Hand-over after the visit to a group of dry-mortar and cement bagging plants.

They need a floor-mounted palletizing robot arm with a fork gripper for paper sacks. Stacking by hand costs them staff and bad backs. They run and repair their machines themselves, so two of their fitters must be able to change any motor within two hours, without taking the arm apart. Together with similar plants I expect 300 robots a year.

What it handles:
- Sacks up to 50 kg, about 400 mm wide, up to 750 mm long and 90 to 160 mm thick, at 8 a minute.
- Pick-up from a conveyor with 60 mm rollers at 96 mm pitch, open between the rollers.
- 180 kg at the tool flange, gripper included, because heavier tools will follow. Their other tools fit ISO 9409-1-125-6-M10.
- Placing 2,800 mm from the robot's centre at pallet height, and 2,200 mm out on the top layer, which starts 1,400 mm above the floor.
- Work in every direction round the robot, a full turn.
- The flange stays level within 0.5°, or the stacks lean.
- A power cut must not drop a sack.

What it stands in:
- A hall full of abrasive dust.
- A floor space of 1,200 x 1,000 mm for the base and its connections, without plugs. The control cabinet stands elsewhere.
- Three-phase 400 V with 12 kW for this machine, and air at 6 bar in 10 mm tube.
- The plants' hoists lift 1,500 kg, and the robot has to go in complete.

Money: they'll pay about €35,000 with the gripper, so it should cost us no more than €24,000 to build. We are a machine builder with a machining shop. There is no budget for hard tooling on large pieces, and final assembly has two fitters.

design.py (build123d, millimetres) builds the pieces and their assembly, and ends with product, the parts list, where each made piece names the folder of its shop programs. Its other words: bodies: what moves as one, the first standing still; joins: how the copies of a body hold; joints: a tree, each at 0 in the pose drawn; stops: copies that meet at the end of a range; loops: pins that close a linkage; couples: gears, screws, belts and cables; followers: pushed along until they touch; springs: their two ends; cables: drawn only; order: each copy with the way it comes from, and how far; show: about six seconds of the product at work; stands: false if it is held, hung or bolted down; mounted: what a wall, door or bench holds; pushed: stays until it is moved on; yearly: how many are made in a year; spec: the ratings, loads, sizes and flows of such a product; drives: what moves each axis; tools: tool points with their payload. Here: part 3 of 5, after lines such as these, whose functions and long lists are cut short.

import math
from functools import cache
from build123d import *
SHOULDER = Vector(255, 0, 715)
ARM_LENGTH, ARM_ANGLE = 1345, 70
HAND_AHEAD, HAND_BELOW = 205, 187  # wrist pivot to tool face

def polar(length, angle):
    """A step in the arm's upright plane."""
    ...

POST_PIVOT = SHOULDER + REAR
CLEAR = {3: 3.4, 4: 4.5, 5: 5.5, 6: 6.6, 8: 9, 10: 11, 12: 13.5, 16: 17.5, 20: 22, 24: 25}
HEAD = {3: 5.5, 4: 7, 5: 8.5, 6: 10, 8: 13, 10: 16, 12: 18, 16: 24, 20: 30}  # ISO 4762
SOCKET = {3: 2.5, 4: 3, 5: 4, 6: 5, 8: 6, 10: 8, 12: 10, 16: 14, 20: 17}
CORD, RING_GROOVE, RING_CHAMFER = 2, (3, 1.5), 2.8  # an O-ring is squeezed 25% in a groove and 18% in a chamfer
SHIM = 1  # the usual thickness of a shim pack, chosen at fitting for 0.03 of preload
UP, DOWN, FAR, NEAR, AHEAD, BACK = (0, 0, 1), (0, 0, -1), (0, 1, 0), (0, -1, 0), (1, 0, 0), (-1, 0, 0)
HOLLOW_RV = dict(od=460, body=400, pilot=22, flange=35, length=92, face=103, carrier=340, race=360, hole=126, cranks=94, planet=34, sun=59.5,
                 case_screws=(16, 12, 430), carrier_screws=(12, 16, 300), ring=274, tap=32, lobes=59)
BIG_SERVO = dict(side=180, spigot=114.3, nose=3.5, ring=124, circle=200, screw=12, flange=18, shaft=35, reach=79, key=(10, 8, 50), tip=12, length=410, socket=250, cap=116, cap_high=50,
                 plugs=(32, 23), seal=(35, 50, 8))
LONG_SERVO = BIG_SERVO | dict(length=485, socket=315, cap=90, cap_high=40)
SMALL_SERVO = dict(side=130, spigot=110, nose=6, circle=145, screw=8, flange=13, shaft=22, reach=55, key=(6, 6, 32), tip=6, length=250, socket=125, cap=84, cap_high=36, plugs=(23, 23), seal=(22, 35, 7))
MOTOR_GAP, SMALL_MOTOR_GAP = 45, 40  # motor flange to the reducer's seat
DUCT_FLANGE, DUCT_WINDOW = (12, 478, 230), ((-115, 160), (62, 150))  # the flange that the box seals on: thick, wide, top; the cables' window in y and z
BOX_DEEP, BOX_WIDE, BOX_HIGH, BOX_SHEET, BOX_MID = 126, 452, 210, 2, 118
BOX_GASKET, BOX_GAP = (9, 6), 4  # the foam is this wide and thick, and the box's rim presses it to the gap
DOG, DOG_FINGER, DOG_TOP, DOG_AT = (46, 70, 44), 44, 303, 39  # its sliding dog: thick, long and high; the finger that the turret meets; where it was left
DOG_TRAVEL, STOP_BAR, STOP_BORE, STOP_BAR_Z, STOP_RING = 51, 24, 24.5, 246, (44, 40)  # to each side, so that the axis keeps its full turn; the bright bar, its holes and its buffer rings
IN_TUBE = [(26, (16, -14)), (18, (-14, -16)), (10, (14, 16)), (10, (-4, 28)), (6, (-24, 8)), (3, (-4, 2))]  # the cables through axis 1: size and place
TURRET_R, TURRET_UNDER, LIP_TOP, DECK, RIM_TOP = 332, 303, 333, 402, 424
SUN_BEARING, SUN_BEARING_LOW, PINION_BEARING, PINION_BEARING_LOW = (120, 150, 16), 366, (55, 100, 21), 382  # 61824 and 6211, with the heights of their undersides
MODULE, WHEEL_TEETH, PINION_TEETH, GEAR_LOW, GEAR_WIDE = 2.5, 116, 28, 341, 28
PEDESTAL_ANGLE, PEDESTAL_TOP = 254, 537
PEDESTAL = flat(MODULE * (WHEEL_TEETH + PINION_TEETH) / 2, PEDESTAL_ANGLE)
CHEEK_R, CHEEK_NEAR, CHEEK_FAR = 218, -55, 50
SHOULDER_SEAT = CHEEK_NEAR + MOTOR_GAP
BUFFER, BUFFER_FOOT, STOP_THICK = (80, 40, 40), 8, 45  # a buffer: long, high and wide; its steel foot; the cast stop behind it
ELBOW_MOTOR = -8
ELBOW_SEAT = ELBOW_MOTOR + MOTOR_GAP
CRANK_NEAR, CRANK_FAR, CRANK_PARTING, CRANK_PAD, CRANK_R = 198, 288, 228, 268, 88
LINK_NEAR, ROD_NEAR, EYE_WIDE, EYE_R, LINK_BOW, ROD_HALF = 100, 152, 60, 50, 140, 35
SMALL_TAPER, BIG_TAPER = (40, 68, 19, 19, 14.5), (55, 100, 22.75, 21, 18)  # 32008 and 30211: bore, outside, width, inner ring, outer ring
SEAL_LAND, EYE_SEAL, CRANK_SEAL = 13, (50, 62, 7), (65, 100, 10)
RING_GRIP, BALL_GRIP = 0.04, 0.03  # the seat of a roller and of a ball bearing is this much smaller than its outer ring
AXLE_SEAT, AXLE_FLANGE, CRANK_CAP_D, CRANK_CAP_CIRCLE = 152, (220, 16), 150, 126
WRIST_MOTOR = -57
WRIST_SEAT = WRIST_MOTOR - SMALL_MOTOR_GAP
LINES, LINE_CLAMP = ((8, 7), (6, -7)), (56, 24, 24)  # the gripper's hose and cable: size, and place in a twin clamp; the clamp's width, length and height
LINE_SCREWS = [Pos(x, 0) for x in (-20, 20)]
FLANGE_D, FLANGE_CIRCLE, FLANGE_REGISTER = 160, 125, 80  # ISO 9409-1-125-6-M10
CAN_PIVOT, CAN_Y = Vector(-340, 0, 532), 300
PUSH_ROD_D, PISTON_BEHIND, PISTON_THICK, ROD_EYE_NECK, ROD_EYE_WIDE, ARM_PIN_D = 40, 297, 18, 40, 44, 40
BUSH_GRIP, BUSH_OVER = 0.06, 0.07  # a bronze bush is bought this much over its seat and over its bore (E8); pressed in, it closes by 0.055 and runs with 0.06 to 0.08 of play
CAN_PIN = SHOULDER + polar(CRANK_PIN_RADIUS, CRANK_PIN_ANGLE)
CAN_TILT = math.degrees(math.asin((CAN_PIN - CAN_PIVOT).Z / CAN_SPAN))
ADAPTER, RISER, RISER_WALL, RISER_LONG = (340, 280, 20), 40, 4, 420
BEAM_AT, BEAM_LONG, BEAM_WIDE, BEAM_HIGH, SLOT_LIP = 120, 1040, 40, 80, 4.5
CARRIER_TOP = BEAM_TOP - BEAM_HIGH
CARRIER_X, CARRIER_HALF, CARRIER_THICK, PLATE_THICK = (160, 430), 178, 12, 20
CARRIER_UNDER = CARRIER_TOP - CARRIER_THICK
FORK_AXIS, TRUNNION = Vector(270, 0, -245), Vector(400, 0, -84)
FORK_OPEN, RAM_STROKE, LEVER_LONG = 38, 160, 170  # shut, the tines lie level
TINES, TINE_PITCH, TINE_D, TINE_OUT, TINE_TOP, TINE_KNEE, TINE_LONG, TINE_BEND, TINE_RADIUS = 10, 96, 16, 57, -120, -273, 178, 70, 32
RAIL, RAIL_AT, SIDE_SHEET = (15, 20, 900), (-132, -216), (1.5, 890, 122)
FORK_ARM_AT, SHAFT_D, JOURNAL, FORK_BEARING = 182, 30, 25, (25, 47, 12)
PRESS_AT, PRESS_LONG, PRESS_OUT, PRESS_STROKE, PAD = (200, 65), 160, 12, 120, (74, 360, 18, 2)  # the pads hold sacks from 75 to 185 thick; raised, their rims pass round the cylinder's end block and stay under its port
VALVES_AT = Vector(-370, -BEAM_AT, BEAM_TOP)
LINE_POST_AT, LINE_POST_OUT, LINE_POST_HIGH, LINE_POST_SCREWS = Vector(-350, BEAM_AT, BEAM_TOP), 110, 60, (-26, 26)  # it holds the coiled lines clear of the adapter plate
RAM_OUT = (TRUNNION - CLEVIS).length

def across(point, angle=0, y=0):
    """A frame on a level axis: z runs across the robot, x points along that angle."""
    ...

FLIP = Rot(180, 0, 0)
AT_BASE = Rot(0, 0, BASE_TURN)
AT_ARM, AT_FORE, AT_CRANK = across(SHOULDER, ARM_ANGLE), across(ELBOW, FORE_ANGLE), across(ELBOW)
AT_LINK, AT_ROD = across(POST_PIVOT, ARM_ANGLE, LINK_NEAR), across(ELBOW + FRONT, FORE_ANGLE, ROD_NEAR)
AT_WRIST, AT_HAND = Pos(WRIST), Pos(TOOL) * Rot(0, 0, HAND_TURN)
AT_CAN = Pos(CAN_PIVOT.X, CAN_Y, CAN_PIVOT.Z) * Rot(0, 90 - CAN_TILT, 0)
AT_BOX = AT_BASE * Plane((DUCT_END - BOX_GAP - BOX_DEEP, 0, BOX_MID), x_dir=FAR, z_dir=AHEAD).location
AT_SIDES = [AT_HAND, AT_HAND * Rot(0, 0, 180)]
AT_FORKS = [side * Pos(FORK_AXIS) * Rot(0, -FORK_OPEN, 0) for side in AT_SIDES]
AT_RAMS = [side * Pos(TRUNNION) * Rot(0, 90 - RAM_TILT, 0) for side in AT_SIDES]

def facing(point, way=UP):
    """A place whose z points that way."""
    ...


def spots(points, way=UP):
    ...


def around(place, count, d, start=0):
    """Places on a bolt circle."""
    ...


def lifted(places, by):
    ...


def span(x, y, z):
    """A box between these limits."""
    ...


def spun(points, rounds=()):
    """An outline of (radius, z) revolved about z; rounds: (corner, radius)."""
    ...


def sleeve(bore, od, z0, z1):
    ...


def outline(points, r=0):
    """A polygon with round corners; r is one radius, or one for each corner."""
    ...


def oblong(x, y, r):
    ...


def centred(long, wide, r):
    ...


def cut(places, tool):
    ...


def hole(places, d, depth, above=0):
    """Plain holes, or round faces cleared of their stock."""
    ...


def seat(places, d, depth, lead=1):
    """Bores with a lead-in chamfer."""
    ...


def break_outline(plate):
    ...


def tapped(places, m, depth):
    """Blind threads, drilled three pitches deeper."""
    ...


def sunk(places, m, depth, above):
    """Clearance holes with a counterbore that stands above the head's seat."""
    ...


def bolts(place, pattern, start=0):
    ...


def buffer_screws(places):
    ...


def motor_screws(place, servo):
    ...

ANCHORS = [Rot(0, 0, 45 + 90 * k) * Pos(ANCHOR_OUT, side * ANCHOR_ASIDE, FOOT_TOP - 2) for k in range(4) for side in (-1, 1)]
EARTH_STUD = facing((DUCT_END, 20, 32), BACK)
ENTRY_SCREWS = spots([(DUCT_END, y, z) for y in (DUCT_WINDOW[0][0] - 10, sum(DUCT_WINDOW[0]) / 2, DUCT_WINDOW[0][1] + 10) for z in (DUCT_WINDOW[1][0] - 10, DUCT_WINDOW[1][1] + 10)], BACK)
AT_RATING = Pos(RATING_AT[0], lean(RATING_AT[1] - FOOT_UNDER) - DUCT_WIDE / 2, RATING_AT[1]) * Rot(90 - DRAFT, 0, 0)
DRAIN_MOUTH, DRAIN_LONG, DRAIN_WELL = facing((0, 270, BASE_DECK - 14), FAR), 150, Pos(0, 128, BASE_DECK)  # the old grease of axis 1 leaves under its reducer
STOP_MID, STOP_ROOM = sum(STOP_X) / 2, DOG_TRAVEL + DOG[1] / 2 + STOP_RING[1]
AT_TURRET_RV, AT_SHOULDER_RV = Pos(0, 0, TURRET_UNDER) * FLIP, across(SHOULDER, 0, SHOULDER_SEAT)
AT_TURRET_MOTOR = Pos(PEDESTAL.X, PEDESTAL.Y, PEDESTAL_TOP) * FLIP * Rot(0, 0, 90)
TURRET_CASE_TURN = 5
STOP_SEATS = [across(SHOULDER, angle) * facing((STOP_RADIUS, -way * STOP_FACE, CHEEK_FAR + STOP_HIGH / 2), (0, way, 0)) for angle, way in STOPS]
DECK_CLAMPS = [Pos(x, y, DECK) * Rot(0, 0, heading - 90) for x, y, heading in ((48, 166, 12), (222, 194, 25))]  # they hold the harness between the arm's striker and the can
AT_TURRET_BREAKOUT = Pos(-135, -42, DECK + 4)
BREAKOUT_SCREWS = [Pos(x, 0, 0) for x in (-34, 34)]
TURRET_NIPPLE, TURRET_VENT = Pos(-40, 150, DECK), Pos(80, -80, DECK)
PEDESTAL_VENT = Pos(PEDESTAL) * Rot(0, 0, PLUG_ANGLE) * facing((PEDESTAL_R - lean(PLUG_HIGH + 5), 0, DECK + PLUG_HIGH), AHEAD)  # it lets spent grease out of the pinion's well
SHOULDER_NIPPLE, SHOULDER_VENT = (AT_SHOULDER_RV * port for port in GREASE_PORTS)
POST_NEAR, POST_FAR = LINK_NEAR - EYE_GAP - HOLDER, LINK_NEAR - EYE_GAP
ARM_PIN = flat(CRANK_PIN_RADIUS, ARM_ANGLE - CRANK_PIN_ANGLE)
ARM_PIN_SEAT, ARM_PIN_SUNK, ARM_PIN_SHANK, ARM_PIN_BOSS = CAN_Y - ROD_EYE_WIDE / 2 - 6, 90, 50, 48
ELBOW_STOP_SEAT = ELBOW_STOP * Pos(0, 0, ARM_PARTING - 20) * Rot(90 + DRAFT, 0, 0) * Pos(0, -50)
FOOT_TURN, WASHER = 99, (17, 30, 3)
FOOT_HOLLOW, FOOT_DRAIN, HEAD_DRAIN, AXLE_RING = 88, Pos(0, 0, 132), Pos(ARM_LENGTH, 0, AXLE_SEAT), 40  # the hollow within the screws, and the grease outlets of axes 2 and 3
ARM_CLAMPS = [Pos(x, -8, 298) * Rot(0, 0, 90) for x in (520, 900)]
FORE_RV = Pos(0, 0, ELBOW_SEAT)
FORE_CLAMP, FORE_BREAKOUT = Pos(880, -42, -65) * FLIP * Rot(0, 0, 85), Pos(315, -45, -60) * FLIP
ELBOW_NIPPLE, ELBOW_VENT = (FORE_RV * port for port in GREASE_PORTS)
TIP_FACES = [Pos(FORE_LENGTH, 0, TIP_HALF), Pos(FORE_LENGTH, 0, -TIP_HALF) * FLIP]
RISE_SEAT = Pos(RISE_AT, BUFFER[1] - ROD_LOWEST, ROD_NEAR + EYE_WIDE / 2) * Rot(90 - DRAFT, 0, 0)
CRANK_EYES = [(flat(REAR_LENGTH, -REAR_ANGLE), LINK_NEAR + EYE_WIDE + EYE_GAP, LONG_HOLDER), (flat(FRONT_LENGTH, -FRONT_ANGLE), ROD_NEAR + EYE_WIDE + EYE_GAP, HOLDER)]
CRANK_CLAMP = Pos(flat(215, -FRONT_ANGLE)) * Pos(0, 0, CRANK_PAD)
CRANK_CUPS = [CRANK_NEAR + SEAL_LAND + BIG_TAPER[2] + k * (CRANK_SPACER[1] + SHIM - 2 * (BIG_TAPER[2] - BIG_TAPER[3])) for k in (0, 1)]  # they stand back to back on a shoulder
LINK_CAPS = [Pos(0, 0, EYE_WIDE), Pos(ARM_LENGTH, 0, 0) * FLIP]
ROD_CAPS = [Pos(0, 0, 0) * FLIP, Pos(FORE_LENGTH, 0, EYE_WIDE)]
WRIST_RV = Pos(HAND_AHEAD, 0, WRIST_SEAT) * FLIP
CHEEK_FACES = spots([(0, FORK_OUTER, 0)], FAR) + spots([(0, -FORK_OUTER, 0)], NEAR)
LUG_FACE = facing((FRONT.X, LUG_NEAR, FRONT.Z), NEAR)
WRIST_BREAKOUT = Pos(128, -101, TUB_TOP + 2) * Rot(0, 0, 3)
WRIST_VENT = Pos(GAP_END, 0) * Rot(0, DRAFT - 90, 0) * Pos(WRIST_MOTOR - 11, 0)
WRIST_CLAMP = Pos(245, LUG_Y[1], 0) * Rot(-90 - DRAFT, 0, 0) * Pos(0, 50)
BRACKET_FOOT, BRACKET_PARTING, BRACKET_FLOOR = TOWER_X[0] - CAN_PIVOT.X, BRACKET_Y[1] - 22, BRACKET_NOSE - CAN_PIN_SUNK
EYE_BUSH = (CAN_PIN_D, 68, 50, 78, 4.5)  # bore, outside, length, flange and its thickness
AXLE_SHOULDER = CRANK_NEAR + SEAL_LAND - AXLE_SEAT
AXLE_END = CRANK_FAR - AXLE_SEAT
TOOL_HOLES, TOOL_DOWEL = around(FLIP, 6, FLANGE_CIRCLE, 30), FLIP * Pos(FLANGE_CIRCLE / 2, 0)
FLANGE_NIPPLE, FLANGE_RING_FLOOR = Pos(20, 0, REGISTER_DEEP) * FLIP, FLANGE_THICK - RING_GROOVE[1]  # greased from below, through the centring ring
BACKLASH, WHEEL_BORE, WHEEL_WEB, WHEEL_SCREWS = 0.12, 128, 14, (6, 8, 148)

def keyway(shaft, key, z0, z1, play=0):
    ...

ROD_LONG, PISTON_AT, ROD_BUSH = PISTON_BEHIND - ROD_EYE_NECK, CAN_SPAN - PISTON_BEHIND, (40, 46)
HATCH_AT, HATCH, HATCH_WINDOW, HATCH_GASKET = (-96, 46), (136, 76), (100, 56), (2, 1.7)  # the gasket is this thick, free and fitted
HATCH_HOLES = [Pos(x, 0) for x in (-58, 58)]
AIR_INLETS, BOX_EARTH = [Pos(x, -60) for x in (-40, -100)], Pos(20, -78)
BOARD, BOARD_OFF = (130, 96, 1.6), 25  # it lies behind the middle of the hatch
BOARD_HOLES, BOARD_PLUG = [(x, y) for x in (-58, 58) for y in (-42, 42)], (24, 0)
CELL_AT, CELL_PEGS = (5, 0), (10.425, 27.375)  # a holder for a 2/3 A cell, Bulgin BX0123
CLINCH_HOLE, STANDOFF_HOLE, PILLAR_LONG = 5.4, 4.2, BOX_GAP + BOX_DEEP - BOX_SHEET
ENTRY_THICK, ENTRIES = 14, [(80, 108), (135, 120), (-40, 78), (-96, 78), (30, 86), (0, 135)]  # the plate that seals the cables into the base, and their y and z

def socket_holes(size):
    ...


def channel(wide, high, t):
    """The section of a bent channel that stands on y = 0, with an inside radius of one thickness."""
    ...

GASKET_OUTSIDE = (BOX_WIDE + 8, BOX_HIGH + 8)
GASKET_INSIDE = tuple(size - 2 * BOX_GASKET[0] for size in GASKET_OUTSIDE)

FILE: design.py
def make_box_gasket():
    with BuildPart() as gasket:
        extrude(centred(*GASKET_OUTSIDE, 3), BOX_GASKET[1])
        extrude(centred(*GASKET_INSIDE, 3), BOX_GASKET[1], mode=Mode.SUBTRACT)
    return gasket.part


def make_hatch():
    with BuildPart() as hatch:
        extrude(centred(*HATCH, 4), BOX_SHEET)
        hole(lifted(HATCH_HOLES, BOX_SHEET), CLEAR[4], BOX_SHEET)
    return hatch.part


def make_hatch_gasket():
    thick = HATCH_GASKET[0]
    with BuildPart() as gasket:
        extrude(centred(*HATCH, 4), thick)
        extrude(centred(*HATCH_WINDOW, 5), thick, mode=Mode.SUBTRACT)
        hole(lifted(HATCH_HOLES, thick), CLEAR[4], thick)
    return gasket.part


def make_battery_board():
    with BuildPart() as board:
        extrude(centred(*BOARD[:2], 0), BOARD[2])
        hole([Pos(x, y, BOARD[2]) for x, y in BOARD_HOLES], 3.2, BOARD[2])
        hole([Pos(CELL_AT[0] - x, CELL_AT[1], BOARD[2]) for x in CELL_PEGS], 3.2, BOARD[2])
    return board.part


# ---- Gripper frame
RISER_SCREWS = [(x, y) for y in (-BEAM_AT, BEAM_AT) for x in (-135, 135)]
CARRIER_SCREWS = [(x, y) for y in (-BEAM_AT, BEAM_AT) for x in (185, 400)]
END_PLATE_HALF, END_PLATE_Y = 68, CARRIER_HALF - PLATE_THICK / 2
END_PLATE_SCREWS = [(x, y) for y in (-END_PLATE_Y, END_PLATE_Y) for x in (FORK_AXIS.X - 46, FORK_AXIS.X + 46)]
BLOCK_Y, BLOCK_HALF = 38 + PLATE_THICK / 2, 26
BLOCK_SCREWS = [(TRUNNION.X + x, y) for y in (-BLOCK_Y, BLOCK_Y) for x in (-15, 15)]
PRESS_HOLES, PAD_HOLES = [(x, y) for x in (-23, 23) for y in (-23, 23)], [(x, y) for x in (-20, 20) for y in (-24, 24)]
VALVE_SCREWS = (-72, 72)
BEAM_VOID, END_PLATE_HOLE, TRUNNION_D, TRUNNION_BUSH, RISER_SINK = (26, 13), 39, 16, 20, 2
RISER_HOLES = [Pos(x, 0, RISER / 2) for x, _ in RISER_SCREWS[:2]]
CARRIER_HOLES = {8: [Pos(x, y, CARRIER_THICK) for x, y in CARRIER_SCREWS + END_PLATE_SCREWS],
                 6: [Pos(x, y, CARRIER_THICK) for x, y in BLOCK_SCREWS + [(PRESS_AT[0] + x, PRESS_AT[1] + y) for x, y in PRESS_HOLES]]}
END_PLATE_TAPS = spots([(x - FORK_AXIS.X, CARRIER_UNDER - FORK_AXIS.Z, PLATE_THICK / 2) for x, _ in END_PLATE_SCREWS[:2]], FAR)

BLOCK_TAPS = spots([(x - TRUNNION.X, CARRIER_TOP - TRUNNION.Z, PLATE_THICK / 2) for x, _ in BLOCK_SCREWS[:2]], NEAR)


def adapter_outline():
    return oblong((-ADAPTER[0] / 2, ADAPTER[0] / 2), (-ADAPTER[1] / 2, ADAPTER[1] / 2), 10)


def make_adapter_plate():
    thick = ADAPTER[2]
    with BuildPart() as plate:
        extrude(adapter_outline(), -thick)
        break_outline(plate)
        hole([Pos()], FLANGE_REGISTER, thick)
        hole([p * FLIP for p in TOOL_HOLES], CLEAR[10], thick)
        hole([TOOL_DOWEL * FLIP], 10, thick)
        sunk([Pos(x, y, -RISER_SINK) for x, y in RISER_SCREWS], 8, thick, RISER_SINK)
    return plate.part


def make_centring_ring():
    r = FLANGE_REGISTER / 2
    return spun([(r - 8, -14), (r - 0.5, -14), (r + 0.03, -13), (r + 0.03, -2), (r - 0.02, 0), (r - 0.02, 5), (r - 1, 6), (r - 8, 6)])


def make_riser():
    half, end = RISER / 2, RISER_LONG / 2
    with BuildPart() as riser:
        extrude(Plane.YZ * oblong((-half, half), (-half, half), 4), end + half, both=True)
        extrude(Plane.YZ * oblong((RISER_WALL - half, half - RISER_WALL), (RISER_WALL - half, half - RISER_WALL), 0), end + half, both=True, mode=Mode.SUBTRACT)
        extrude(Plane.XZ * outline([(-end - half, -half), (end + half, -half), (end - half, half), (half - end, half)]), RISER, both=True, mode=Mode.INTERSECT)
        hole(RISER_HOLES, CLEAR[8], RISER)
    return riser.part


def beam_section():
    """Outline and voids of a 40 x 80 profile with 8 mm slots."""
    w, h, points = BEAM_WIDE / 2, BEAM_HIGH / 2, []
    slot = [(-4.1, 0), (-4.1, SLOT_LIP), (-10, SLOT_LIP), (-10, 7), (-4.5, 13.8), (4.5, 13.8), (10, 7), (10, SLOT_LIP), (4.1, SLOT_LIP), (4.1, 0)]
    for k, (out, half, slots) in enumerate([(h, w, [0]), (w, h, [-w, w])] * 2):
        side = [(2 - half, 0), *[(at + a, b) for at in slots for a, b in slot], (half - 2, 0)]
        points += [Vector(a, b - out).rotate(Axis.Z, 90 * k) for a, b in side]
    x, y = BEAM_VOID[0] / 2, BEAM_VOID[1] / 2
    cores = [[(3.7 * math.cos(math.radians(a)), at + 3.7 * math.sin(math.radians(a))) for a in range(0, 360, 45)] for at in (-w, w)]
    return [(round(p.X, 3), round(p.Y, 3)) for p in points], [[(-x, -y), (x, -y), (x, y), (-x, y)], *cores]


def make_beam():
    rim, voids = beam_section()
    with BuildPart() as beam:
        extrude(Plane.YZ * outline(rim), BEAM_LONG / 2, both=True)
        for void in voids:
            extrude(Plane.YZ * outline(void), BEAM_LONG / 2, both=True, mode=Mode.SUBTRACT)
    return beam.part


def carrier_outline():
    (x0, x1), y = CARRIER_X, CARRIER_HALF
    return outline([(x0, -y), (x1, -y), (x1, y), (x0, y), (x0, 24), (245, 24), (245, 90), (355, 90), (355, -90), (x0, -90)], (8, 8, 8, 8, 6, 8, 12, 12, 12, 6))


def make_carrier_plate():
    with BuildPart() as plate:
        extrude(carrier_outline(), CARRIER_THICK)
        break_outline(plate)
        for m, places in CARRIER_HOLES.items():
            hole(places, CLEAR[m], CARRIER_THICK)
    return plate.part


def end_plate_outline(stock=0):
    """About the fork's axis; the plate is symmetric, so it serves both ends."""
    half, top = END_PLATE_HALF, CARRIER_UNDER - FORK_AXIS.Z + stock
    return outline([(-half, top), (-half, 58), (-32, -42), (32, -42), (half, 58), (half, top)], (0, 20, 34, 34, 20, 0))


def make_end_plate():
    with BuildPart() as plate:
        extrude(end_plate_outline(), PLATE_THICK)
        seat([Pos(0, 0, PLATE_THICK)], FORK_BEARING[1] - BALL_GRIP, FORK_BEARING[2], 0.5)
        hole([Pos(0, 0, PLATE_THICK)], END_PLATE_HOLE, PLATE_THICK)
        tapped(END_PLATE_TAPS, 8, 20)
    return plate.part


def trunnion_block_outline(stock=0):
    low = CARRIER_TOP - TRUNNION.Z - stock
    return outline([(-BLOCK_HALF, low), (BLOCK_HALF, low), (BLOCK_HALF, 22), (-BLOCK_HALF, 22)], (0, 0, 20, 20))


def make_trunnion_block():
    with BuildPart() as block:
        extrude(trunnion_block_outline(), PLATE_THICK)
        hole([Pos(0, 0, PLATE_THICK)], TRUNNION_BUSH, PLATE_THICK)
        tapped(BLOCK_TAPS, 6, 15)
    return block.part


# ---- Forks: about the shaft, with the tines' shanks hanging along -z
SHAFT_END, SHAFT_SHOULDER = FORK_ARM_AT + PLATE_THICK + 5, CARRIER_HALF - FORK_BEARING[2]
LEVER_PIN, FORK_PIN, PIN_TURN = (10, 60), (8, 50), 60  # the spring pins that carry the cylinder's 320 N m, and their angle
FORK_PINS_AT = [way * (FORK_ARM_AT + PLATE_THICK / 2) for way in (-1, 1)]
RAIL_IN = TINE_OUT + TINE_D / 2
ARM_IN, ARM_WIDE = RAIL_IN + RAIL[0], 25
TINE_AT = [TINE_PITCH * (k - (TINES - 1) / 2) for k in range(TINES)]
FORK_HUB, LEVER_HUB, LEVER_BORE, CLEVIS_D = 32, 31, SHAFT_D + 0.03, 12  # the shaft keeps the size of its bright bar
FORK_ARM_HOLES = spots([(x, ARM_IN + ARM_WIDE, PLATE_THICK / 2) for x in RAIL_AT], FAR)
RAIL_TAPS = spots([(RAIL[0] / 2, way * (FORK_ARM_AT + PLATE_THICK / 2), 0) for way in (-1, 1)], AHEAD)


def shaft_blank():
    j, r = JOURNAL / 2, SHAFT_D / 2
    side = [(0, SHAFT_END), (j - 1, SHAFT_END), (j, SHAFT_END - 1), (j, SHAFT_SHOULDER), (r - 0.5, SHAFT_SHOULDER), (r, SHAFT_SHOULDER - 0.5)]
    return spun([(a, -z) for a, z in side] + side[::-1])


def cross_holes(r, *heights):
    """Where the pins' holes enter a round of this radius."""
    return [Rot(0, 0, PIN_TURN) * facing((r, 0, z), AHEAD) for z in heights]


def make_fork_shaft():
    with BuildPart() as shaft:
        add(shaft_blank())
        hole(cross_holes(SHAFT_D / 2, 0), LEVER_PIN[0], SHAFT_D)
        hole(cross_holes(JOURNAL / 2, *FORK_PINS_AT), FORK_PIN[0], JOURNAL)
    return shaft.part


def lever_outline():
    with BuildSketch() as lever:
        Circle(LEVER_HUB)
        with Locations((LEVER_LONG, 0)):
            Circle(14)
        add(outline([(0, -20), (LEVER_LONG, -11), (LEVER_LONG, 11), (0, 20)]))
        fillet(lever.vertices().filter_by(lambda v: abs(v.Y) > 1), 10)
    return lever.sketch


def make_lever():
    top = Pos(0, 0, PLATE_THICK)
    with BuildPart() as lever:
        extrude(lever_outline(), PLATE_THICK)
        hole([top], LEVER_BORE, PLATE_THICK)
        hole([top * Pos(LEVER_LONG, 0)], CLEVIS_D, PLATE_THICK)
        hole(cross_holes(LEVER_HUB, PLATE_THICK / 2), LEVER_PIN[0], 2 * LEVER_HUB)
    return lever.part


def fork_arm_outline():
    """x runs up the fork and y outward."""
    low, out = RAIL_AT[1] - 16, ARM_IN + ARM_WIDE
    with BuildSketch() as arm:
        Circle(FORK_HUB)
        add(outline([(10, 24), (-100, out), (low, out), (low, ARM_IN), (-108, ARM_IN), (-18, -18)], (0, 40, 6, 0, 8, 0)))
        fillet([v for v in arm.vertices() if abs(Vector(v).length - FORK_HUB) < 0.01 and abs(v.Y) > 0.1], 15)
    return arm.sketch


def make_fork_arm():
    with BuildPart() as arm:
        extrude(fork_arm_outline(), PLATE_THICK)
        hole([Pos(0, 0, PLATE_THICK)], JOURNAL, PLATE_THICK)
        hole(cross_holes(FORK_HUB, PLATE_THICK / 2), FORK_PIN[0], 2 * FORK_HUB)
        hole(FORK_ARM_HOLES, CLEAR[8], ARM_WIDE)
    return arm.part


def make_tine():
    knee = Vector(0, 0, TINE_KNEE - TINE_TOP)
    with BuildPart() as tine:
        with BuildLine() as path:
            FilletPolyline((0, 0, 0), knee, knee + polar(TINE_LONG, 270 - TINE_BEND), radius=TINE_RADIUS)
        with BuildSketch():
            Circle(TINE_D / 2)
        sweep(path=path.line)
        chamfer(tine.faces().filter_by(GeomType.PLANE).edges(), 2)
    return tine.part


def make_rail():
    thick, wide, long = RAIL
    with BuildPart() as rail:
        Box(thick, long, wide)
        hole(RAIL_TAPS, 8, thick)
    return rail.part


def make_side_sheet():
    thick, long, high = SIDE_SHEET
    with BuildPart() as sheet:
        extrude(oblong((-long / 2, long / 2), (-high / 2, high / 2), 6), thick)
    return sheet.part


def make_press_pad():
    wide, long, high, t = PAD
    with BuildPart() as pad:
        extrude(Plane.XZ * channel(wide, high, t), long / 2, both=True)
        hole([Pos(x, PRESS_AT[1] + y, t) for x, y in PAD_HOLES], CLEAR[6], t)
    return pad.part


# ---- Bought: screws and small parts
@cache
def screw(m, length):
    with BuildPart() as part:
        add(spun([(0, -length), (m / 2 - 0.5, -length), (m / 2, 0.5 - length), (m / 2, 0), (HEAD[m] / 2, 0), (HEAD[m] / 2, 0.9 * m), (HEAD[m] / 2 - 0.1 * m, m), (0, m)]))
        with BuildSketch(Plane.XY.offset(m)):
            RegularPolygon(SOCKET[m] / 2, 6, major_radius=False)
        extrude(amount=-0.55 * m, mode=Mode.SUBTRACT)
    return part.part


@cache
def button_screw(m, length):
    r, high = {3: 2.85, 4: 3.8, 6: 5.25, 8: 7}[m], 0.55 * m
    with BuildPart() as part:
        add(spun([(0, -length), (m / 2 - 0.5, -length), (m / 2, 0.5 - length), (m / 2, 0), (r, 0), (r, 0.15 * high), (0.8 * r, 0.65 * high), (0.45 * r, high), (0, high)]))
        with BuildSketch(Plane.XY.offset(high)):
            RegularPolygon(0.31 * m, 6, major_radius=False)
        extrude(amount=-0.6 * high, mode=Mode.SUBTRACT)
    return part.part


@cache
def dowel(d, length):
    return spun([(0, 0), (d / 2 - 1, 0), (d / 2, 1), (d / 2, length - 1), (d / 2 - 1, length), (0, length)])


def hexagon(across_flats, z0, z1):
    with BuildPart() as part:
        with BuildSketch(Plane.XY.offset(z0)):
            RegularPolygon(across_flats / 2, 6, major_radius=False)
        extrude(amount=z1 - z0)
    return part.part


def raceway(taper, z):
    return taper[0] / 2 + 0.295 * (taper[1] - taper[0]) + z * math.tan(math.radians(14))


@cache
def taper_cup(taper):
    _, od, _, _, wide = taper
    return spun([(raceway(taper, 0), 0), (od / 2 - 1, 0), (od / 2, 1), (od / 2, wide), (raceway(taper, wide), wide)])


@cache
def taper_cone(taper):
    """The inner ring, with its rollers drawn as one ring."""
    bore, od, total, wide, cup = taper
    r, h, low = bore / 2, (od - bore) / 2, total - wide
    return spun([(r, low), (r + 0.3 * h, low), (r + 0.3 * h, low + 2), (raceway(taper, low + 2) - 0.04, low + 2), (raceway(taper, cup) - 0.04, cup),
                 (raceway(taper, cup) - 1, total - 2), (r + 0.55 * h, total - 2), (r + 0.55 * h, total), (r + 1, total), (r, total - 1)])


@cache
def lip_seal(size):
    r, h, w = size[0] / 2, (size[1] + 0.3 - size[0]) / 2, size[2]
    return spun([(r + a * h, b * w) for a, b in [(0.93, 0), (1, 0.1), (1, 0.9), (0.93, 1), (0.72, 1), (0.72, 0.28), (0.35, 0.28), (0.35, 0.95), (0.2, 0.95), (0, 0.72), (0.15, 0.28), (0.15, 0)]])


@cache
def shaft_nut(d, od, wide):
    with BuildPart() as nut:
        add(spun([(d / 2, 0), (od / 2 - 4, 0), (od / 2, 2.5), (od / 2, wide), (d / 2, wide)]))
        cut(around(Pos(), 4, od), span((-3, 3), (-3, 3), (0, wide)))
    return nut.part


def make_grease_nipple():
    with BuildPart() as nipple:
        add(spun([(0, -5), (3, -5), (3, 4), (2.2, 5), (2.2, 8), (3.2, 9), (3.2, 11), (1.5, 13), (0, 13)]))
        add(hexagon(7, 0, 3))
    return nipple.part


def taper_plug(d, long, socket):
    r = d / 2
    with BuildPart() as plug:
        add(spun([(0, -long), (r - 0.6, -long), (r, 0.6 - long), (r, -0.6), (r - 0.6, 0), (0, 0)]))
        add(hexagon(socket, -long / 2, 0), mode=Mode.SUBTRACT)
    return plug.part


@cache
def o_ring(bore):
    with BuildPart() as ring:
        Torus((bore + CORD) / 2, CORD / 2)
    return ring.part


def spring_pin(d, length):
    """ISO 8752; its slot lies in the line of the load."""
    r, wall = d / 2, {8: 1.5, 10: 2}[d]
    with BuildPart() as pin:
        add(spun([(r - wall, -length), (r - wall / 2, -length), (r, 2 - length), (r, -2), (r - wall / 2, 0), (r - wall, 0)]))
        add(span((0, d), (-0.6, 0.6), (-length, 0)), mode=Mode.SUBTRACT)
    return pin.part


def make_anchor_bolt():  # drawn as far as the floor
    with BuildPart() as bolt:
        add([hexagon(36, 0, 15), sleeve(0, 24, -ANCHORS[0].position.Z, 0)])
        add(spun([(17, 15), (22, 12), (22, 15)]), mode=Mode.SUBTRACT)
    return bolt.part


def make_buffer():
    """A block on a steel foot, with its screws sunk."""
    long, high, wide = BUFFER
    with BuildPart() as buffer:
        extrude(centred(long, wide, 3), high)
        fillet(buffer.edges().group_by(Axis.Z)[-1], 2)
        sunk(buffer_screws([Pos(0, 0, BUFFER_FOOT)]), 8, BUFFER_FOOT, high)
    return buffer.part


def make_stop_ring():
    return sleeve(STOP_BAR - 0.5, STOP_RING[0], 0, STOP_RING[1])


def make_set_screw():
    with BuildPart() as part:
        add(spun([(0, -10), (2.75, -10), (4, -8.75), (4, -0.6), (3.4, 0), (0, 0)]))
        add(hexagon(4, -4, 0), mode=Mode.SUBTRACT)
    return part.part


def ball_rings(size):
    """The inner and the outer ring of a deep-groove ball bearing, with the balls drawn on the outer one."""
    bore, od, wide = size
    split = bore + (od - bore) / 3
    with BuildPart() as inner:
        add(sleeve(bore, split, 0, wide))
        add(sleeve(split - 2, od, wide / 4, 3 * wide / 4), mode=Mode.SUBTRACT)
    with BuildPart() as outer:
        add([sleeve(split + 0.2, od, 0, wide), sleeve(split - 1.9, od, wide / 4 + 0.05, 3 * wide / 4 - 0.05)])
    return inner.part, outer.part


def make_clevis_bolt():
    with BuildPart() as pin:
        add(spun([(0, -56), (4.5, -56), (5, -55.5), (5, -40), (5.98, -40), (5.98, 0), (9, 0), (9, 8), (8, 9), (0, 9)]))
        add(hexagon(6, 4, 9), mode=Mode.SUBTRACT)
    return pin.part


def nut(d, across_flats, high, collar=0):
    with BuildPart() as part:
        add(hexagon(across_flats, 0, high))
        if collar:
            add(sleeve(0, across_flats - 1, high, high + collar))
        hole([Pos(0, 0, high + collar)], d, high + collar)
    return part.part


def make_clinch_nut():
    return spun([(2, -0.9), (CLINCH_HOLE / 2, -0.9), (CLINCH_HOLE / 2, 0), (3.95, 0), (3.95, 2), (2, 2)])


def make_earth_lug():
    with BuildPart() as lug:
        add([sleeve(8.4, 15, 0, 1.5), span((6, 14), (-4, 4), (0, 1.5)), facing((12, 0, 4), AHEAD) * sleeve(0, 8, 0, 14)])
    return lug.part


def make_eye_bush():
    bore, od, long, flange, thick = EYE_BUSH
    inner, outer = (bore + BUSH_OVER) / 2, (od + BUSH_GRIP) / 2
    return spun([(inner, -long), (outer, -long), (outer, 0), (flange / 2, 0), (flange / 2, thick), (inner, thick)])


def rod_bush(long):
    return sleeve(ROD_BUSH[0] + BUSH_OVER, ROD_BUSH[1] + BUSH_GRIP, 0, long)


def make_box_pillar():
    with BuildPart() as pillar:
        add([hexagon(10, 0, PILLAR_LONG), sleeve(0, 6, -10, 0)])
        hole([Pos(0, 0, PILLAR_LONG)], 6, 14)
    return pillar.part


def socket_housing(size, columns, rows, contact):
    """A bulkhead housing with its insert and two locking levers; z points out of the box."""
    half = size[0] / 2 - 5.5
    with BuildPart() as housing:
        extrude(centred(45, size[0] + 11, 4), 4)
        extrude(centred(43, 2 * half, 5), 29)
        extrude(Plane.XY.offset(12) * centred(36, 2 * half - 8, 3), 17, mode=Mode.SUBTRACT)
        add(span((-16.5, 16.5), (8 - half, half - 8), (-18, 24)))
        hole([Pos(0, 0, 24) * p for p in GridLocations(30 / columns, (2 * half - 18) / rows, columns, rows).local_locations], contact, 8)
        for way in (-1, 1):
            add([span((x, x + 3), sorted((way * (half - 28), way * (half - 2))), (12, 38)) for x in (-24.5, 21.5)] + [span((-24.5, 24.5), sorted((way * (half - 8), way * (half - 2))), (34, 40))])
        hole(lifted(socket_holes(size), 4), CLEAR[4], 4)
    return housing.part


def make_entry_plate():
    """In the base's frame, with x across the duct and y up."""
    (y0, y1), (z0, z1) = DUCT_WINDOW
    with BuildPart() as plate:
        extrude(oblong((y0 - 20, y1 + 20), (z0 - 20, z1 + 20), 6), -ENTRY_THICK)
        hole([Pos(p.position.Y, p.position.Z) for p in ENTRY_SCREWS], CLEAR[6], ENTRY_THICK)
        for (d, _), at in zip(IN_TUBE, ENTRIES):
            hole([Pos(*at)], d, ENTRY_THICK)
    return plate.part


def make_air_inlet():
    with BuildPart() as inlet:
        add([hexagon(19, 0, 6), sleeve(0, 16, -20, 18), sleeve(0, 18, 18, 22)])
        hole([Pos(0, 0, 22)], 8, 42)
    return inlet.part


def with_ears(body):
    with BuildPart() as block:
        extrude(oblong((-44, 44), (-20, 20), 5), 10)
        add(body)
        hole(lifted(BREAKOUT_SCREWS, 10), CLEAR[6], 10)
    return block.part


def make_line_clamp():
    wide, long, high = LINE_CLAMP
    with BuildPart() as clamp:
        extrude(centred(wide, long, 4), high)
        for d, x in LINES:
            hole([facing((x, long / 2, high / 2), FAR)], d, long)
        sunk(lifted(LINE_SCREWS, high - 6), 6, high, 6)
    return clamp.part


def make_line_post():
    long, half = LINE_CLAMP[1], BEAM_WIDE / 2
    with BuildPart() as post:
        extrude(outline([(-38, -half), (38, -half), (38, half), (18, LINE_POST_OUT + half), (-18, LINE_POST_OUT + half), (-38, half)], 4), 8)
        extrude(Pos(0, LINE_POST_OUT) * (Plane.YZ * oblong((2 - half, half - 2), (4, LINE_POST_HIGH + 12), (0, 0, 10, 10))), long / 2, both=True)
        for d, y in LINES:
            hole([facing((long / 2, LINE_POST_OUT + y, LINE_POST_HIGH), AHEAD)], d, long)
        hole([Pos(x, 0, 8) for x in LINE_POST_SCREWS], CLEAR[8], 8)
    return post.part


CLAMP_MID, HARNESS_D = 30, 36


def make_harness_clamp():
    with BuildPart() as clamp:
        extrude(Plane.XZ * outline([(-26, 5), (26, 5), (26, 56), (-26, 56)], (0, 0, 22, 22)), 18, both=True)
        hole([facing((0, 20, CLAMP_MID), FAR)], HARNESS_D + 2, 40)
    return with_ears(clamp.part)


def breakout(wide, high):
    with BuildPart() as block:
        extrude(Plane.XY.offset(5) * oblong((-26, 26), (-wide / 2, wide / 2), 6), high - 5)
        fillet(block.edges().group_by(Axis.Z)[-1], 4)
    return with_ears(block.part)


def plug_axis(d):
    return d / 2 + 9.5


def motor_plug(d):
    r, high = d / 2, plug_axis(d)
    with BuildPart() as plug:
        add([sleeve(0, d + 7, -10, 6), spun([(0, 6), (r + 1.5, 6), (r + 1.5, high + r + 2.5), (0, high + r + 2.5)], [(2, 5)])])
        add(facing((0, 0, high), NEAR) * spun([(0, 0), (r - 0.5, 0), (r - 0.5, 44), (r + 1.5, 44), (r + 1.5, 66), (r - 1.5, 72), (0, 72)]))
        hole([Pos(0, 0, -10) * FLIP], d, 10)
    return plug.part


# ---- Bought: servo motors, in their parts
def socket_places(m):
    return spots([(m["side"] / 2 + 14, 0, -m["socket"]), (m["side"] / 2 + 14, 0, m["cap_high"] / 2 - m["length"])], AHEAD)


def servo_zones(m):
    """Where the stator, the brake and the rear wall lie."""
    rear = m["cap_high"] - m["length"]
    return (0.66 * rear, 0.14 * rear), (0.92 * rear, 0.8 * rear), rear


def servo_case(m):
    a, (stator, _, rear), ring = m["side"] / 2, servo_zones(m), 2 * m["shaft"] + 2
    with BuildPart() as case:
        extrude(oblong((-a, a), (-a, a), 0.24 * a), -m["flange"])
        for z0, z1, half in ((stator[1], -m["flange"], a - 1), (stator[0], stator[1], a - 4), (rear, stator[0], a - 1)):
            with BuildSketch(Plane.XY.offset(z0)):
                Rectangle(2 * half, 2 * half)
                with GridLocations(1.8 * a, 1.8 * a, 2, 2):
                    Circle(0.3 * a, mode=Mode.SUBTRACT)
                if z1 == stator[1]:
                    with Locations(*[Rot(0, 0, 90 * k) * Pos(half, y * a) for k in range(4) for y in (-0.4, 0.4)]):
                        Rectangle(5, 0.14 * a, mode=Mode.SUBTRACT)
            extrude(amount=z1 - z0)
        add(spun([(0, -m["length"]), (m["cap"] / 2, -m["length"]), (m["cap"] / 2, rear), (0, rear)], [(1, 5)]))
        for z in (stator[0], rear + 24):  # the seams of the brake's housing and of the rear cover
            extrude(Plane.XY.offset(z) * (centred(2 * a, 2 * a, 0) - centred(2 * a - 5, 2 * a - 5, 0)), -1.5, mode=Mode.SUBTRACT)
        for circle, size in ((1.74 * a, 6 if a > 80 else 4), (m["cap"] + 9, 4)):  # the heads of the tie screws and of the encoder cap's screws
            for place in around(Pos(0, 0, rear) * FLIP, 4, circle, 45):
                add(place * sleeve(0, HEAD[size], 0, size))
                add(place * hexagon(SOCKET[size], size / 2, size), mode=Mode.SUBTRACT)
        for way in (-1, 1):  # a blank type plate on two flanks
            extrude(facing((0, way * (a - 4), sum(stator) / 2), (0, way, 0)) * centred(0.5 * a, 0.6 * a, 2), 1)
        add(sleeve(0, m["spigot"] - 0.04, 0, m["nose"]))
        cut([Pos(0, 0, -m["length"])], sleeve(0, 0.45 * m["cap"], 0, 1))
        add([p * sleeve(0, d, foot, 0) for p, d, foot in zip(socket_places(m), m["plugs"], (-20, m["cap"] * 0.45 - a - 14))])
        hole([p * Pos(0, 0, -m["flange"]) * FLIP for p in motor_screws(Pos(), m)], CLEAR[m["screw"]], m["flange"])
        add(spun([(0, 6 - m["length"]), (0.36 * m["cap"], 6 - m["length"]), (0.36 * m["cap"], rear - 2), (7, rear - 2), (7, rear + 2), (ring / 2, rear + 2), (ring / 2, rear + 14), (0.8 * a, rear + 14),
                  (0.8 * a, -m["flange"] - 4), (ring / 2, -m["flange"] - 4), (ring / 2, 8 - m["flange"]), (m["shaft"] / 2 + 0.5, 8 - m["flange"]), (m["shaft"] / 2 + 0.5, m["nose"]), (0, m["nose"])]), mode=Mode.SUBTRACT)
        hole([Pos(0, 0, m["nose"])], *m["seal"][1:])
    return case.part


def servo_seal(m):
    """Its lip faces the reducer and keeps the grease out of the brake and the encoder."""
    return Pos(0, 0, m["nose"] - m["seal"][2]) * lip_seal(m["seal"])


def servo_stator(m):
    a, (z0, z1) = m["side"] / 2, servo_zones(m)[0]
    heads = 0.13 * a
    return spun([(0.5 * a, z0), (0.56 * a, z0), (0.56 * a, z0 - heads), (0.74 * a, z0 - heads), (0.74 * a, z0), (0.8 * a, z0), (0.8 * a, z1), (0.74 * a, z1), (0.74 * a, z1 + heads), (0.56 * a, z1 + heads), (0.56 * a, z1), (0.5 * a, z1)])


def servo_brake(m):
    return sleeve(m["shaft"] + 17, 0.8 * m["side"], *servo_zones(m)[1])


def servo_encoder(m):
    rear = servo_zones(m)[2]
    return sleeve(12.2, 0.6 * m["cap"], rear - 24, rear - 2)


def servo_bearing(m):
    return sleeve(m["shaft"] + 0.06, 2 * m["shaft"] + 2, 0, 12)


def servo_rotor(m):
    r, a, ((s0, s1), (b0, b1), rear), (wide, high, long) = m["shaft"] / 2, m["side"] / 2, servo_zones(m), m["key"]
    with BuildPart() as rotor:
        add(spun([(0, rear - 22), (6, rear - 22), (6, rear + 3), (r, rear + 3), (r, b0), (r + 8, b0), (r + 8, b1), (r, b1), (r, s0), (0.5 * a - 1, s0), (0.5 * a - 1, s1), (r, s1), (r, m["reach"] - 1), (r - 1, m["reach"]), (0, m["reach"])]))
        extrude(Plane.YZ.offset(r - 3) * oblong((0.02 - wide / 2, wide / 2 - 0.02), (10, 10 + long), wide / 2 - 0.1), 3 + high * 0.375)
        hole([Pos(0, 0, m["reach"])], m["tip"], 2 * m["tip"])
    return rotor.part


def servo_bearings(place, m):
    return [place * Pos(0, 0, z) for z in (-m["flange"] - 4, servo_zones(m)[2] + 2)]


# ---- Bought: two-stage cycloidal reducers in their parts, without the teeth of the spur stage
def rv_layout(rv):
    """Width of a main bearing, where the first starts and the second ends, their inner radius, and the radius of a ring pin."""
    wide = 0.2 * (rv["length"] + rv["pilot"])
    return wide, -rv["pilot"], rv["length"] - 0.4 * wide, rv["race"] / 2 - wide / 2, 0.75 * rv["race"] / (rv["lobes"] + 1)


def rv_case(rv):
    (wide, z0, z1, _, pin), r, race = rv_layout(rv), rv["body"] / 2 - 0.02, rv["race"] / 2
    with BuildPart() as case:
        add(spun([(race, z0), (r - 1, z0), (r, z0 + 1), (r, 0), (rv["od"] / 2, 0), (rv["od"] / 2, rv["flange"]), (r, rv["flange"]), (r, rv["length"]),
                  (rv["carrier"] / 2 + 0.1, rv["length"]), (rv["carrier"] / 2 + 0.1, z1 + 1), (race, z1 + 1)]))
        add([p * sleeve(0, 2 * pin, z0 + wide + 1, z1 - wide - 1) for p in around(Pos(), rv["lobes"] + 1, 2 * race)])
        hole(bolts(Pos(0, 0, rv["flange"]), rv["case_screws"]), CLEAR[rv["case_screws"][1]], rv["flange"])
    return case.part


def rv_posts(rv):
    return around(Pos(), 3, 0.64 * rv["race"], 60)


def rv_recess(rv):
    return 0.17 * (rv["length"] + rv["pilot"])


def rv_carrier(rv):
    (wide, z0, z1, inner, _), bore, r, face = rv_layout(rv), rv["hole"] / 2, rv["carrier"] / 2 - 0.02, rv["face"]
    with BuildPart() as carrier:
        add([sleeve(2 * bore, 2 * inner, z0, z0 + wide), spun([(bore, z1 - wide), (inner, z1 - wide), (inner, z1), (r, z1), (r, face - 1), (r - 1, face), (bore, face)])])
        add([p * sleeve(0, 0.15 * rv["race"], z0 + 1, z1 - 1) for p in rv_posts(rv)])
        hole([Pos(0, 0, face)], 2 * (rv["cranks"] + rv["planet"] + 1), rv_recess(rv))
        hole(around(Pos(0, 0, face), 3, 2 * rv["cranks"]), 0.66 * rv["planet"], face - z0)
        hole(bolts(Pos(0, 0, face), rv["carrier_screws"]), rv["carrier_screws"][1], rv["tap"])
    return carrier.part


def rv_bearing(rv):
    wide, _, _, inner, _ = rv_layout(rv)
    return sleeve(2 * inner, rv["race"] - 0.08, 0, wide)


def rv_disc_thick(rv):
    wide, z0, z1, _, _ = rv_layout(rv)
    return (z1 - z0 - 2 * wide - 1) / 2


def rv_disc(rv):
    pin = rv_layout(rv)[4]
    r = rv["race"] / 2 - pin - 0.3
    with BuildPart() as plate:
        with BuildSketch():
            Circle(r)
            with Locations(*around(Pos(), rv["lobes"], 2 * r + 1.4 * pin)):
                Circle(1.4 * pin, mode=Mode.SUBTRACT)
            for places, d in (([Pos()], rv["hole"]), (rv_posts(rv), 0.15 * rv["race"] + 4), (around(Pos(), 3, 2 * rv["cranks"]), 0.8 * rv["planet"])):
                with Locations(*places):
                    Circle(d / 2, mode=Mode.SUBTRACT)
        extrude(amount=rv_disc_thick(rv))
    return plate.part


def rv_crank(rv):
    (wide, z0, z1, _, _), j, cam, top = rv_layout(rv), 0.33 * rv["planet"], 0.4 * rv["planet"], rv["face"] - 2
    low = rv["face"] - rv_recess(rv) + 1
    return spun([(0, z0), (j, z0), (j, z0 + wide), (cam, z0 + wide), (cam, z1 - wide), (j, z1 - wide), (j, low), (rv["planet"], low), (rv["planet"], top), (0, top)])


def input_seat(m, gap):
    """Where the screw that draws the input gear onto the motor's shaft bears."""
    return m["reach"] - gap + {12: 16, 6: 10}[m["tip"]]


def rv_input(rv, m, gap):
    bore, r, start, end, seat_z = m["shaft"] / 2 + 0.01, rv["hole"] / 2 - 2, m["nose"] + 2.5 - gap, m["reach"] - gap, input_seat(m, gap)
    small, head, top = CLEAR[m["tip"]] / 2, HEAD[m["tip"]] / 2 + 1, rv["face"] - 2
    with BuildPart() as gear:
        add(spun([(bore, start), (r, start), (r, end + 6), (rv["sun"], end + 14), (rv["sun"], top), (head, top), (head, seat_z), (small, seat_z), (small, end), (bore, end)]))
        add(keyway(m["shaft"], m["key"], start, start + m["key"][2] + 6), mode=Mode.SUBTRACT)
    return gear.part


def sun_bearing_at():
    """The sleeve's lower bearing sits in the carrier, under the discs."""
    wide, _, z1, _, _ = rv_layout(HOLLOW_RV)
    return z1 - wide


def make_hollow_carrier():
    with BuildPart() as carrier:
        add(rv_carrier(HOLLOW_RV))
        hole([Pos(0, 0, sun_bearing_at()) * FLIP], SUN_BEARING[1], SUN_BEARING[2])
    return carrier.part


def make_sun_sleeve():
    """It runs in two ball bearings, one in the reducer and one in the turret, and carries the centre wheel between them."""
    rv, top, upper, journal = HOLLOW_RV, TURRET_UNDER - GEAR_LOW, TURRET_UNDER - SUN_BEARING_LOW, SUN_BEARING[0] / 2
    shank, z0, lower, end = rv["hole"] / 2 - 1, -rv["pilot"] - 2, sun_bearing_at(), upper - SUN_BEARING[2]
    with BuildPart() as sun:
        add(spun([(52, end), (journal - 1, end), (journal + 0.01, end + 1), (journal + 0.01, upper), (WHEEL_BORE / 2, upper), (WHEEL_BORE / 2, top), (85, top), (85, z0), (shank, z0), (shank, lower),
                  (journal, lower), (journal, lower + SUN_BEARING[2]), (rv["sun"], lower + SUN_BEARING[2]), (rv["sun"], rv["face"] - 2), (52, rv["face"] - 2)]))
        hole(bolts(Pos(0, 0, top) * FLIP, WHEEL_SCREWS), 8, 13)
    return sun.part


def rv_bearings(place, rv):
    wide, z0, z1, _, _ = rv_layout(rv)
    return [place * Pos(0, 0, z) for z in (z0, z1 - wide)]


def rv_discs(place, rv):
    wide, z0, _, _, _ = rv_layout(rv)
    return [place * Pos(0, 0, z0 + wide + k * (rv_disc_thick(rv) + 1)) for k in (0, 1)]


# ---- Bought: pneumatics
RAM_END = RAM_STROKE + 60
RAM_PORTS, PRESS_PORTS, GUIDE_RODS = [(-56, 0, 8), (-56, 0, RAM_END - 13)], [(-52, 0, -10), (-52, 0, 14 - PRESS_LONG)], [Pos(x, -x) for x in (-23, 23)]


def port(point):
    return facing(point, BACK) * spun([(0, -22), (6, -22), (6, -14), (9, -14), (9, -2), (7, 0), (0, 0)])


def make_ram_barrel():
    with BuildPart() as barrel:
        add(spun([(10.05, -18), (37.5, -18), (37.5, 22), (34.5, 22), (34.5, RAM_END - 25), (37.5, RAM_END - 25), (37.5, RAM_END), (0, RAM_END), (0, 48 + RAM_STROKE), (31.5, 48 + RAM_STROKE), (31.5, 24), (10.05, 24)], [(6, 6)]))
        add([span((-14, 14), (-37.7, 37.7), (-14, 14)) - sleeve(0, 24, -20, 20), *[port(p) for p in RAM_PORTS]])
        add([Pos(x + 8, y, z) * sleeve(0, 11, -18, 0) for x, y, z in RAM_PORTS])
        for x, y, z in RAM_PORTS:  # a meter-out throttle on each port, with its silencer, needle and lock nut, and in each cover the needle of its end cushion
            throttle = facing((x + 3, y, z), FAR)
            add([throttle * spun([(0, -26), (7, -26), (7, -16), (12, -16), (12, 16), (9, 16), (9, 22), (2.5, 22), (2.5, 30), (5, 30), (5, 36), (0, 36)]), throttle * hexagon(10, 22, 25)])
            add(Rot(0, 0, 135) * facing((35, 0, z), AHEAD) * sleeve(0, 8, 0, 7))
        add([facing((0, 0, 0), way) * sleeve(0, TRUNNION_D - 0.06, 36, 57) for way in (FAR, NEAR)])
    return barrel.part


def make_ram_rod():
    with BuildPart() as rod:
        add([sleeve(0, 62.9, 24, 48), sleeve(0, 20, 40 - RAM_OUT, 24)])
        extrude(Plane.XZ * outline([(-15, -15 - RAM_OUT), (15, -15 - RAM_OUT), (15, 48 - RAM_OUT), (-15, 48 - RAM_OUT)], (12, 12, 3, 3)), 20, both=True)
        add(span((-20, 20), (-PLATE_THICK / 2 - 0.3, PLATE_THICK / 2 + 0.3), (-20 - RAM_OUT, 32 - RAM_OUT)), mode=Mode.SUBTRACT)
        hole([facing((0, 25, -RAM_OUT), FAR)], CLEVIS_D, 50)
    return rod.part


def make_press_barrel():
    with BuildPart() as barrel:
        add(sleeve(0, 54, -PRESS_LONG, 0))
        for top, thick in ((0, 14), (30 - PRESS_LONG, 30)):
            extrude(Plane.XY.offset(top) * centred(66, 66, 9), -thick)
        add([port(p) for p in PRESS_PORTS])
        hole([Pos(0, 0, -12)], 50, PRESS_STROKE + 16)
        hole([Pos(0, 0, -PRESS_LONG) * FLIP], 16.05, 20)
        hole([p * Pos(0, 0, -PRESS_LONG) * FLIP for p in GUIDE_RODS], 10.05, 30)
        hole([Pos(x, y) for x, y in PRESS_HOLES], 6, 14)
    return barrel.part


def make_press_rod():
    """Piston, rod and two guide rods on one yoke plate."""
    end = -PRESS_LONG - PRESS_OUT
    with BuildPart() as rod:
        extrude(Plane.XY.offset(end) * centred(60, 66, 7), 10)
        add([sleeve(0, 49.9, -28, -12), sleeve(0, 16, end, -28), *[p * sleeve(0, 10, end, -15) for p in GUIDE_RODS]])
        hole([Pos(x, y, end) * FLIP for x, y in PAD_HOLES], 6, 9.5)
    return rod.part


def make_valve_island():
    """Two double-coil valves, the regulator for the pads, and an end block for the air and the wires, on one foot."""
    with BuildPart() as island:
        extrude(oblong((-84, 84), (-20, 20), 3), 8)
        add([span((x, x + 24), (-20, 20), (8, 46)) for x in (-14, 12)] + [span((x + 2, x + 22), (-34, 34), (18, 42)) for x in (-14, 12)] + [span((38, 60), (-18, 18), (8, 36))])
        add(Pos(-40, 0) * spun([(0, 8), (19, 8), (19, 38), (13, 40), (13, 58), (0, 58)]))
        hole([Pos(x, 0, 8) for x in VALVE_SCREWS], CLEAR[8], 8)
    return island.part


def make_slot_nut():
    with BuildPart() as nut:
        extrude(Plane.YZ * outline([(-3.9, 1.2), (-3.9, 0), (-6.75, 0), (-6.75, -4), (-5, -6.4), (5, -6.4), (6.75, -4), (6.75, 0), (3.9, 0), (3.9, 1.2)]), 11, both=True)
        hole([Pos(0, 0, 2)], 8, 10)
    return nut.part


def make_beam_cap():
    with BuildPart() as cap:
        extrude(oblong((-BEAM_WIDE / 2, BEAM_WIDE / 2), (-BEAM_HIGH / 2, BEAM_HIGH / 2), 3), 4)
        add(span((-BEAM_VOID[0] / 2 - 0.03, BEAM_VOID[0] / 2 + 0.03), (-BEAM_VOID[1] / 2 - 0.03, BEAM_VOID[1] / 2 + 0.03), (-10, 0)))
    return cap.part


# ---- Where the copies stand
def each(frames, places):
    return [frame * place for frame in frames for place in places]

def up(z, turn=0):
    return Pos(0, 0, z) * Rot(0, 0, turn)


AT_POST, AT_BRACKET, AT_ROD_EYE = across(POST_PIVOT), across(CAN_PIVOT), across(CAN_PIN, CAN_TILT, CAN_Y - ROD_EYE_WIDE / 2)
AT_ARM_PIN, AT_AXLE = AT_ARM * Pos(ARM_PIN.X, ARM_PIN.Y, ARM_PIN_SEAT), AT_ARM * Pos(ARM_LENGTH, 0, AXLE_SEAT)
AT_CRANK_CAP, AT_PISTON, AT_CAN_PIN = AT_CRANK * up(CRANK_FAR), AT_CAN * up(PISTON_AT), AT_BRACKET * up(BRACKET_FLOOR)
AT_WHEEL, AT_PINION = up(GEAR_LOW, PEDESTAL_ANGLE), AT_TURRET_MOTOR * up(0, 90 - PEDESTAL_ANGLE + 180 / PINION_TEETH)
HOLLOW_CASE, HOLLOW_CARRIER = AT_TURRET_RV * up(0, TURRET_CASE_TURN), AT_BASE * AT_TURRET_RV * up(0, 15)
ELBOW_CASE, SHOULDER_CARRIER, ELBOW_CARRIER = AT_FORE * FORE_RV, AT_ARM * up(SHOULDER_SEAT, FOOT_TURN), AT_ARM * Pos(ARM_LENGTH, 0, ELBOW_SEAT)
HAND_CASE, HAND_CARRIER = AT_WRIST * WRIST_RV, AT_HAND * up(HAND_BELOW + WRIST_SEAT) * FLIP * up(0, 15)
BIG_MOTORS, LONG_MOTOR = [AT_TURRET_MOTOR, AT_FORE * up(ELBOW_MOTOR)], across(SHOULDER, 180, CHEEK_NEAR)
SMALL_MOTOR = AT_WRIST * Pos(HAND_AHEAD, 0, WRIST_MOTOR) * FLIP * up(0, 90)
ARM_INPUTS, HAND_INPUT = [motor * up(MOTOR_GAP) for motor in (LONG_MOTOR, BIG_MOTORS[1])], SMALL_MOTOR * up(SMALL_MOTOR_GAP)
MOTORS = [(BIG_MOTORS[0], BIG_SERVO), (LONG_MOTOR, LONG_SERVO), (BIG_MOTORS[1], BIG_SERVO), (SMALL_MOTOR, SMALL_SERVO)]
PLUG_TURNS = [(-90, -90), (-90, -90), (180, -90), (45, 90)]
PLUGS = [motor * place * up(0, turn) for (motor, m), turns in zip(MOTORS, PLUG_TURNS) for place, turn in zip(socket_places(m), turns)]
PLUG_SIZES = [d for _, m in MOTORS for d in m["plugs"]]
PINS = [AT_POST * up(POST_NEAR) * FLIP, *[AT_CRANK * Pos(eye.X, eye.Y, near + thick) for eye, near, thick in CRANK_EYES], AT_WRIST * LUG_FACE]
CAPS = each([AT_LINK], LINK_CAPS) + each([AT_ROD], ROD_CAPS)
WRIST_PINS, WRIST_TIPS = lifted(each([AT_WRIST], CHEEK_FACES), SHIM), each([AT_FORE], TIP_FACES)
CLAMPS = [*each([AT_ARM], ARM_CLAMPS), AT_CRANK * CRANK_CLAMP, AT_FORE * FORE_CLAMP, *DECK_CLAMPS]
BREAKOUTS = [AT_TURRET_BREAKOUT, AT_FORE * FORE_BREAKOUT, AT_WRIST * WRIST_BREAKOUT]
AT_BOARD = AT_BOX * Pos(*HATCH_AT, BOARD_OFF + BOARD[2]) * FLIP
AT_EARTH, AT_BOX_EARTH = AT_BASE * EARTH_STUD, AT_BOX * BOX_EARTH * up(BOX_SHEET)
LUGS = each([AT_EARTH, AT_BOX_EARTH], [up(0), up(1.5, 180)])
AT_DOG = AT_BASE * Plane((STOP_MID - DOG[0] / 2, DOG_AT, STOP_BAR_Z), x_dir=FAR, z_dir=AHEAD).location
AT_STOP_BAR, AT_PLATE = AT_BASE * facing((STOP_MID, 0, STOP_BAR_Z), FAR), AT_BASE * AT_RATING
DRAINS = [AT_BASE * DRAIN_MOUTH, AT_ARM * FOOT_DRAIN, AT_AXLE * up(AXLE_END)]
AT_SUN_BEARING, AT_PINION_BEARING = up(SUN_BEARING_LOW), Pos(PEDESTAL) * up(PINION_BEARING_LOW)
BUFFERS = [*STOP_SEATS, AT_ARM * ELBOW_STOP_SEAT, AT_FORE * RISE_SEAT]
NIPPLES, VENTS = [TURRET_NIPPLE, SHOULDER_NIPPLE, AT_FORE * ELBOW_NIPPLE, AT_HAND * FLANGE_NIPPLE], [TURRET_VENT, SHOULDER_VENT, AT_FORE * ELBOW_VENT, AT_WRIST * WRIST_VENT, PEDESTAL_VENT]
IN_GROOVE, IN_CHAMFER = -RING_GROOVE[1] / 2, -0.3 * RING_CHAMFER  # the middle of an O-ring under its face
# The bearings of a link's eye stand face to face, since they carry no moment; the overhung crank's stand back to back, with their centres of pressure 59 apart
SMALL_BEARINGS = each(CAPS, [up(SEAL_LAND - EYE_WIDE), up(SEAL_LAND - EYE_WIDE + 2 * SMALL_TAPER[2] + SHIM) * FLIP]) + lifted(WRIST_TIPS, -SEAL_LAND - SMALL_TAPER[2])
BIG_BEARINGS, AT_CRANK_SPACER = [AT_CRANK * up(CRANK_CUPS[0]) * FLIP, AT_CRANK * up(CRANK_CUPS[1])], AT_AXLE * up(AXLE_SHOULDER + BIG_TAPER[3])
BOTH_ENDS = [Rot(0, 0, turn) * Rot(90, 0, 0) for turn in (0, 180)]
END_PLATES = lifted(each(AT_SIDES, [Pos(FORK_AXIS) * end for end in BOTH_ENDS]), CARRIER_HALF - PLATE_THICK)
BLOCKS = lifted(each(AT_SIDES, [Pos(TRUNNION) * end for end in BOTH_ENDS]), BLOCK_Y - PLATE_THICK / 2)
SHAFTS = each(AT_FORKS, [Plane((0, 0, 0), x_dir=UP, z_dir=FAR).location])
LEVER_PINS, FORK_PINS = each(SHAFTS, cross_holes(LEVER_PIN[1] / 2, 0)), each(SHAFTS, cross_holes(FORK_PIN[1] / 2, *FORK_PINS_AT))
PRESSES = each(AT_SIDES, [Pos(*PRESS_AT, CARRIER_UNDER)])
PADS = each(AT_SIDES, [Pos(PRESS_AT[0], 0, CARRIER_UNDER - PRESS_LONG - PRESS_OUT - PAD[3])])
CLEVIS_PINS = each(AT_RAMS, [facing((0, 20, -RAM_OUT), FAR)])
AT_VALVES, AT_LINE_POST, AT_LINE_CLAMP = AT_HAND * Pos(VALVES_AT), AT_HAND * Pos(LINE_POST_AT), AT_WRIST * WRIST_CLAMP
TOP_NUTS = [*RISER_SCREWS, *[(VALVES_AT.X + x, VALVES_AT.Y) for x in VALVE_SCREWS], *[(LINE_POST_AT.X + x, LINE_POST_AT.Y) for x in LINE_POST_SCREWS]]


def on_carriers(points, z, way=UP):
    return each(AT_SIDES, spots([(x, y, z) for x, y in points], way))


def case_screws(cases, rv):
    return each(cases, bolts(up(rv["flange"]), rv["case_screws"]))
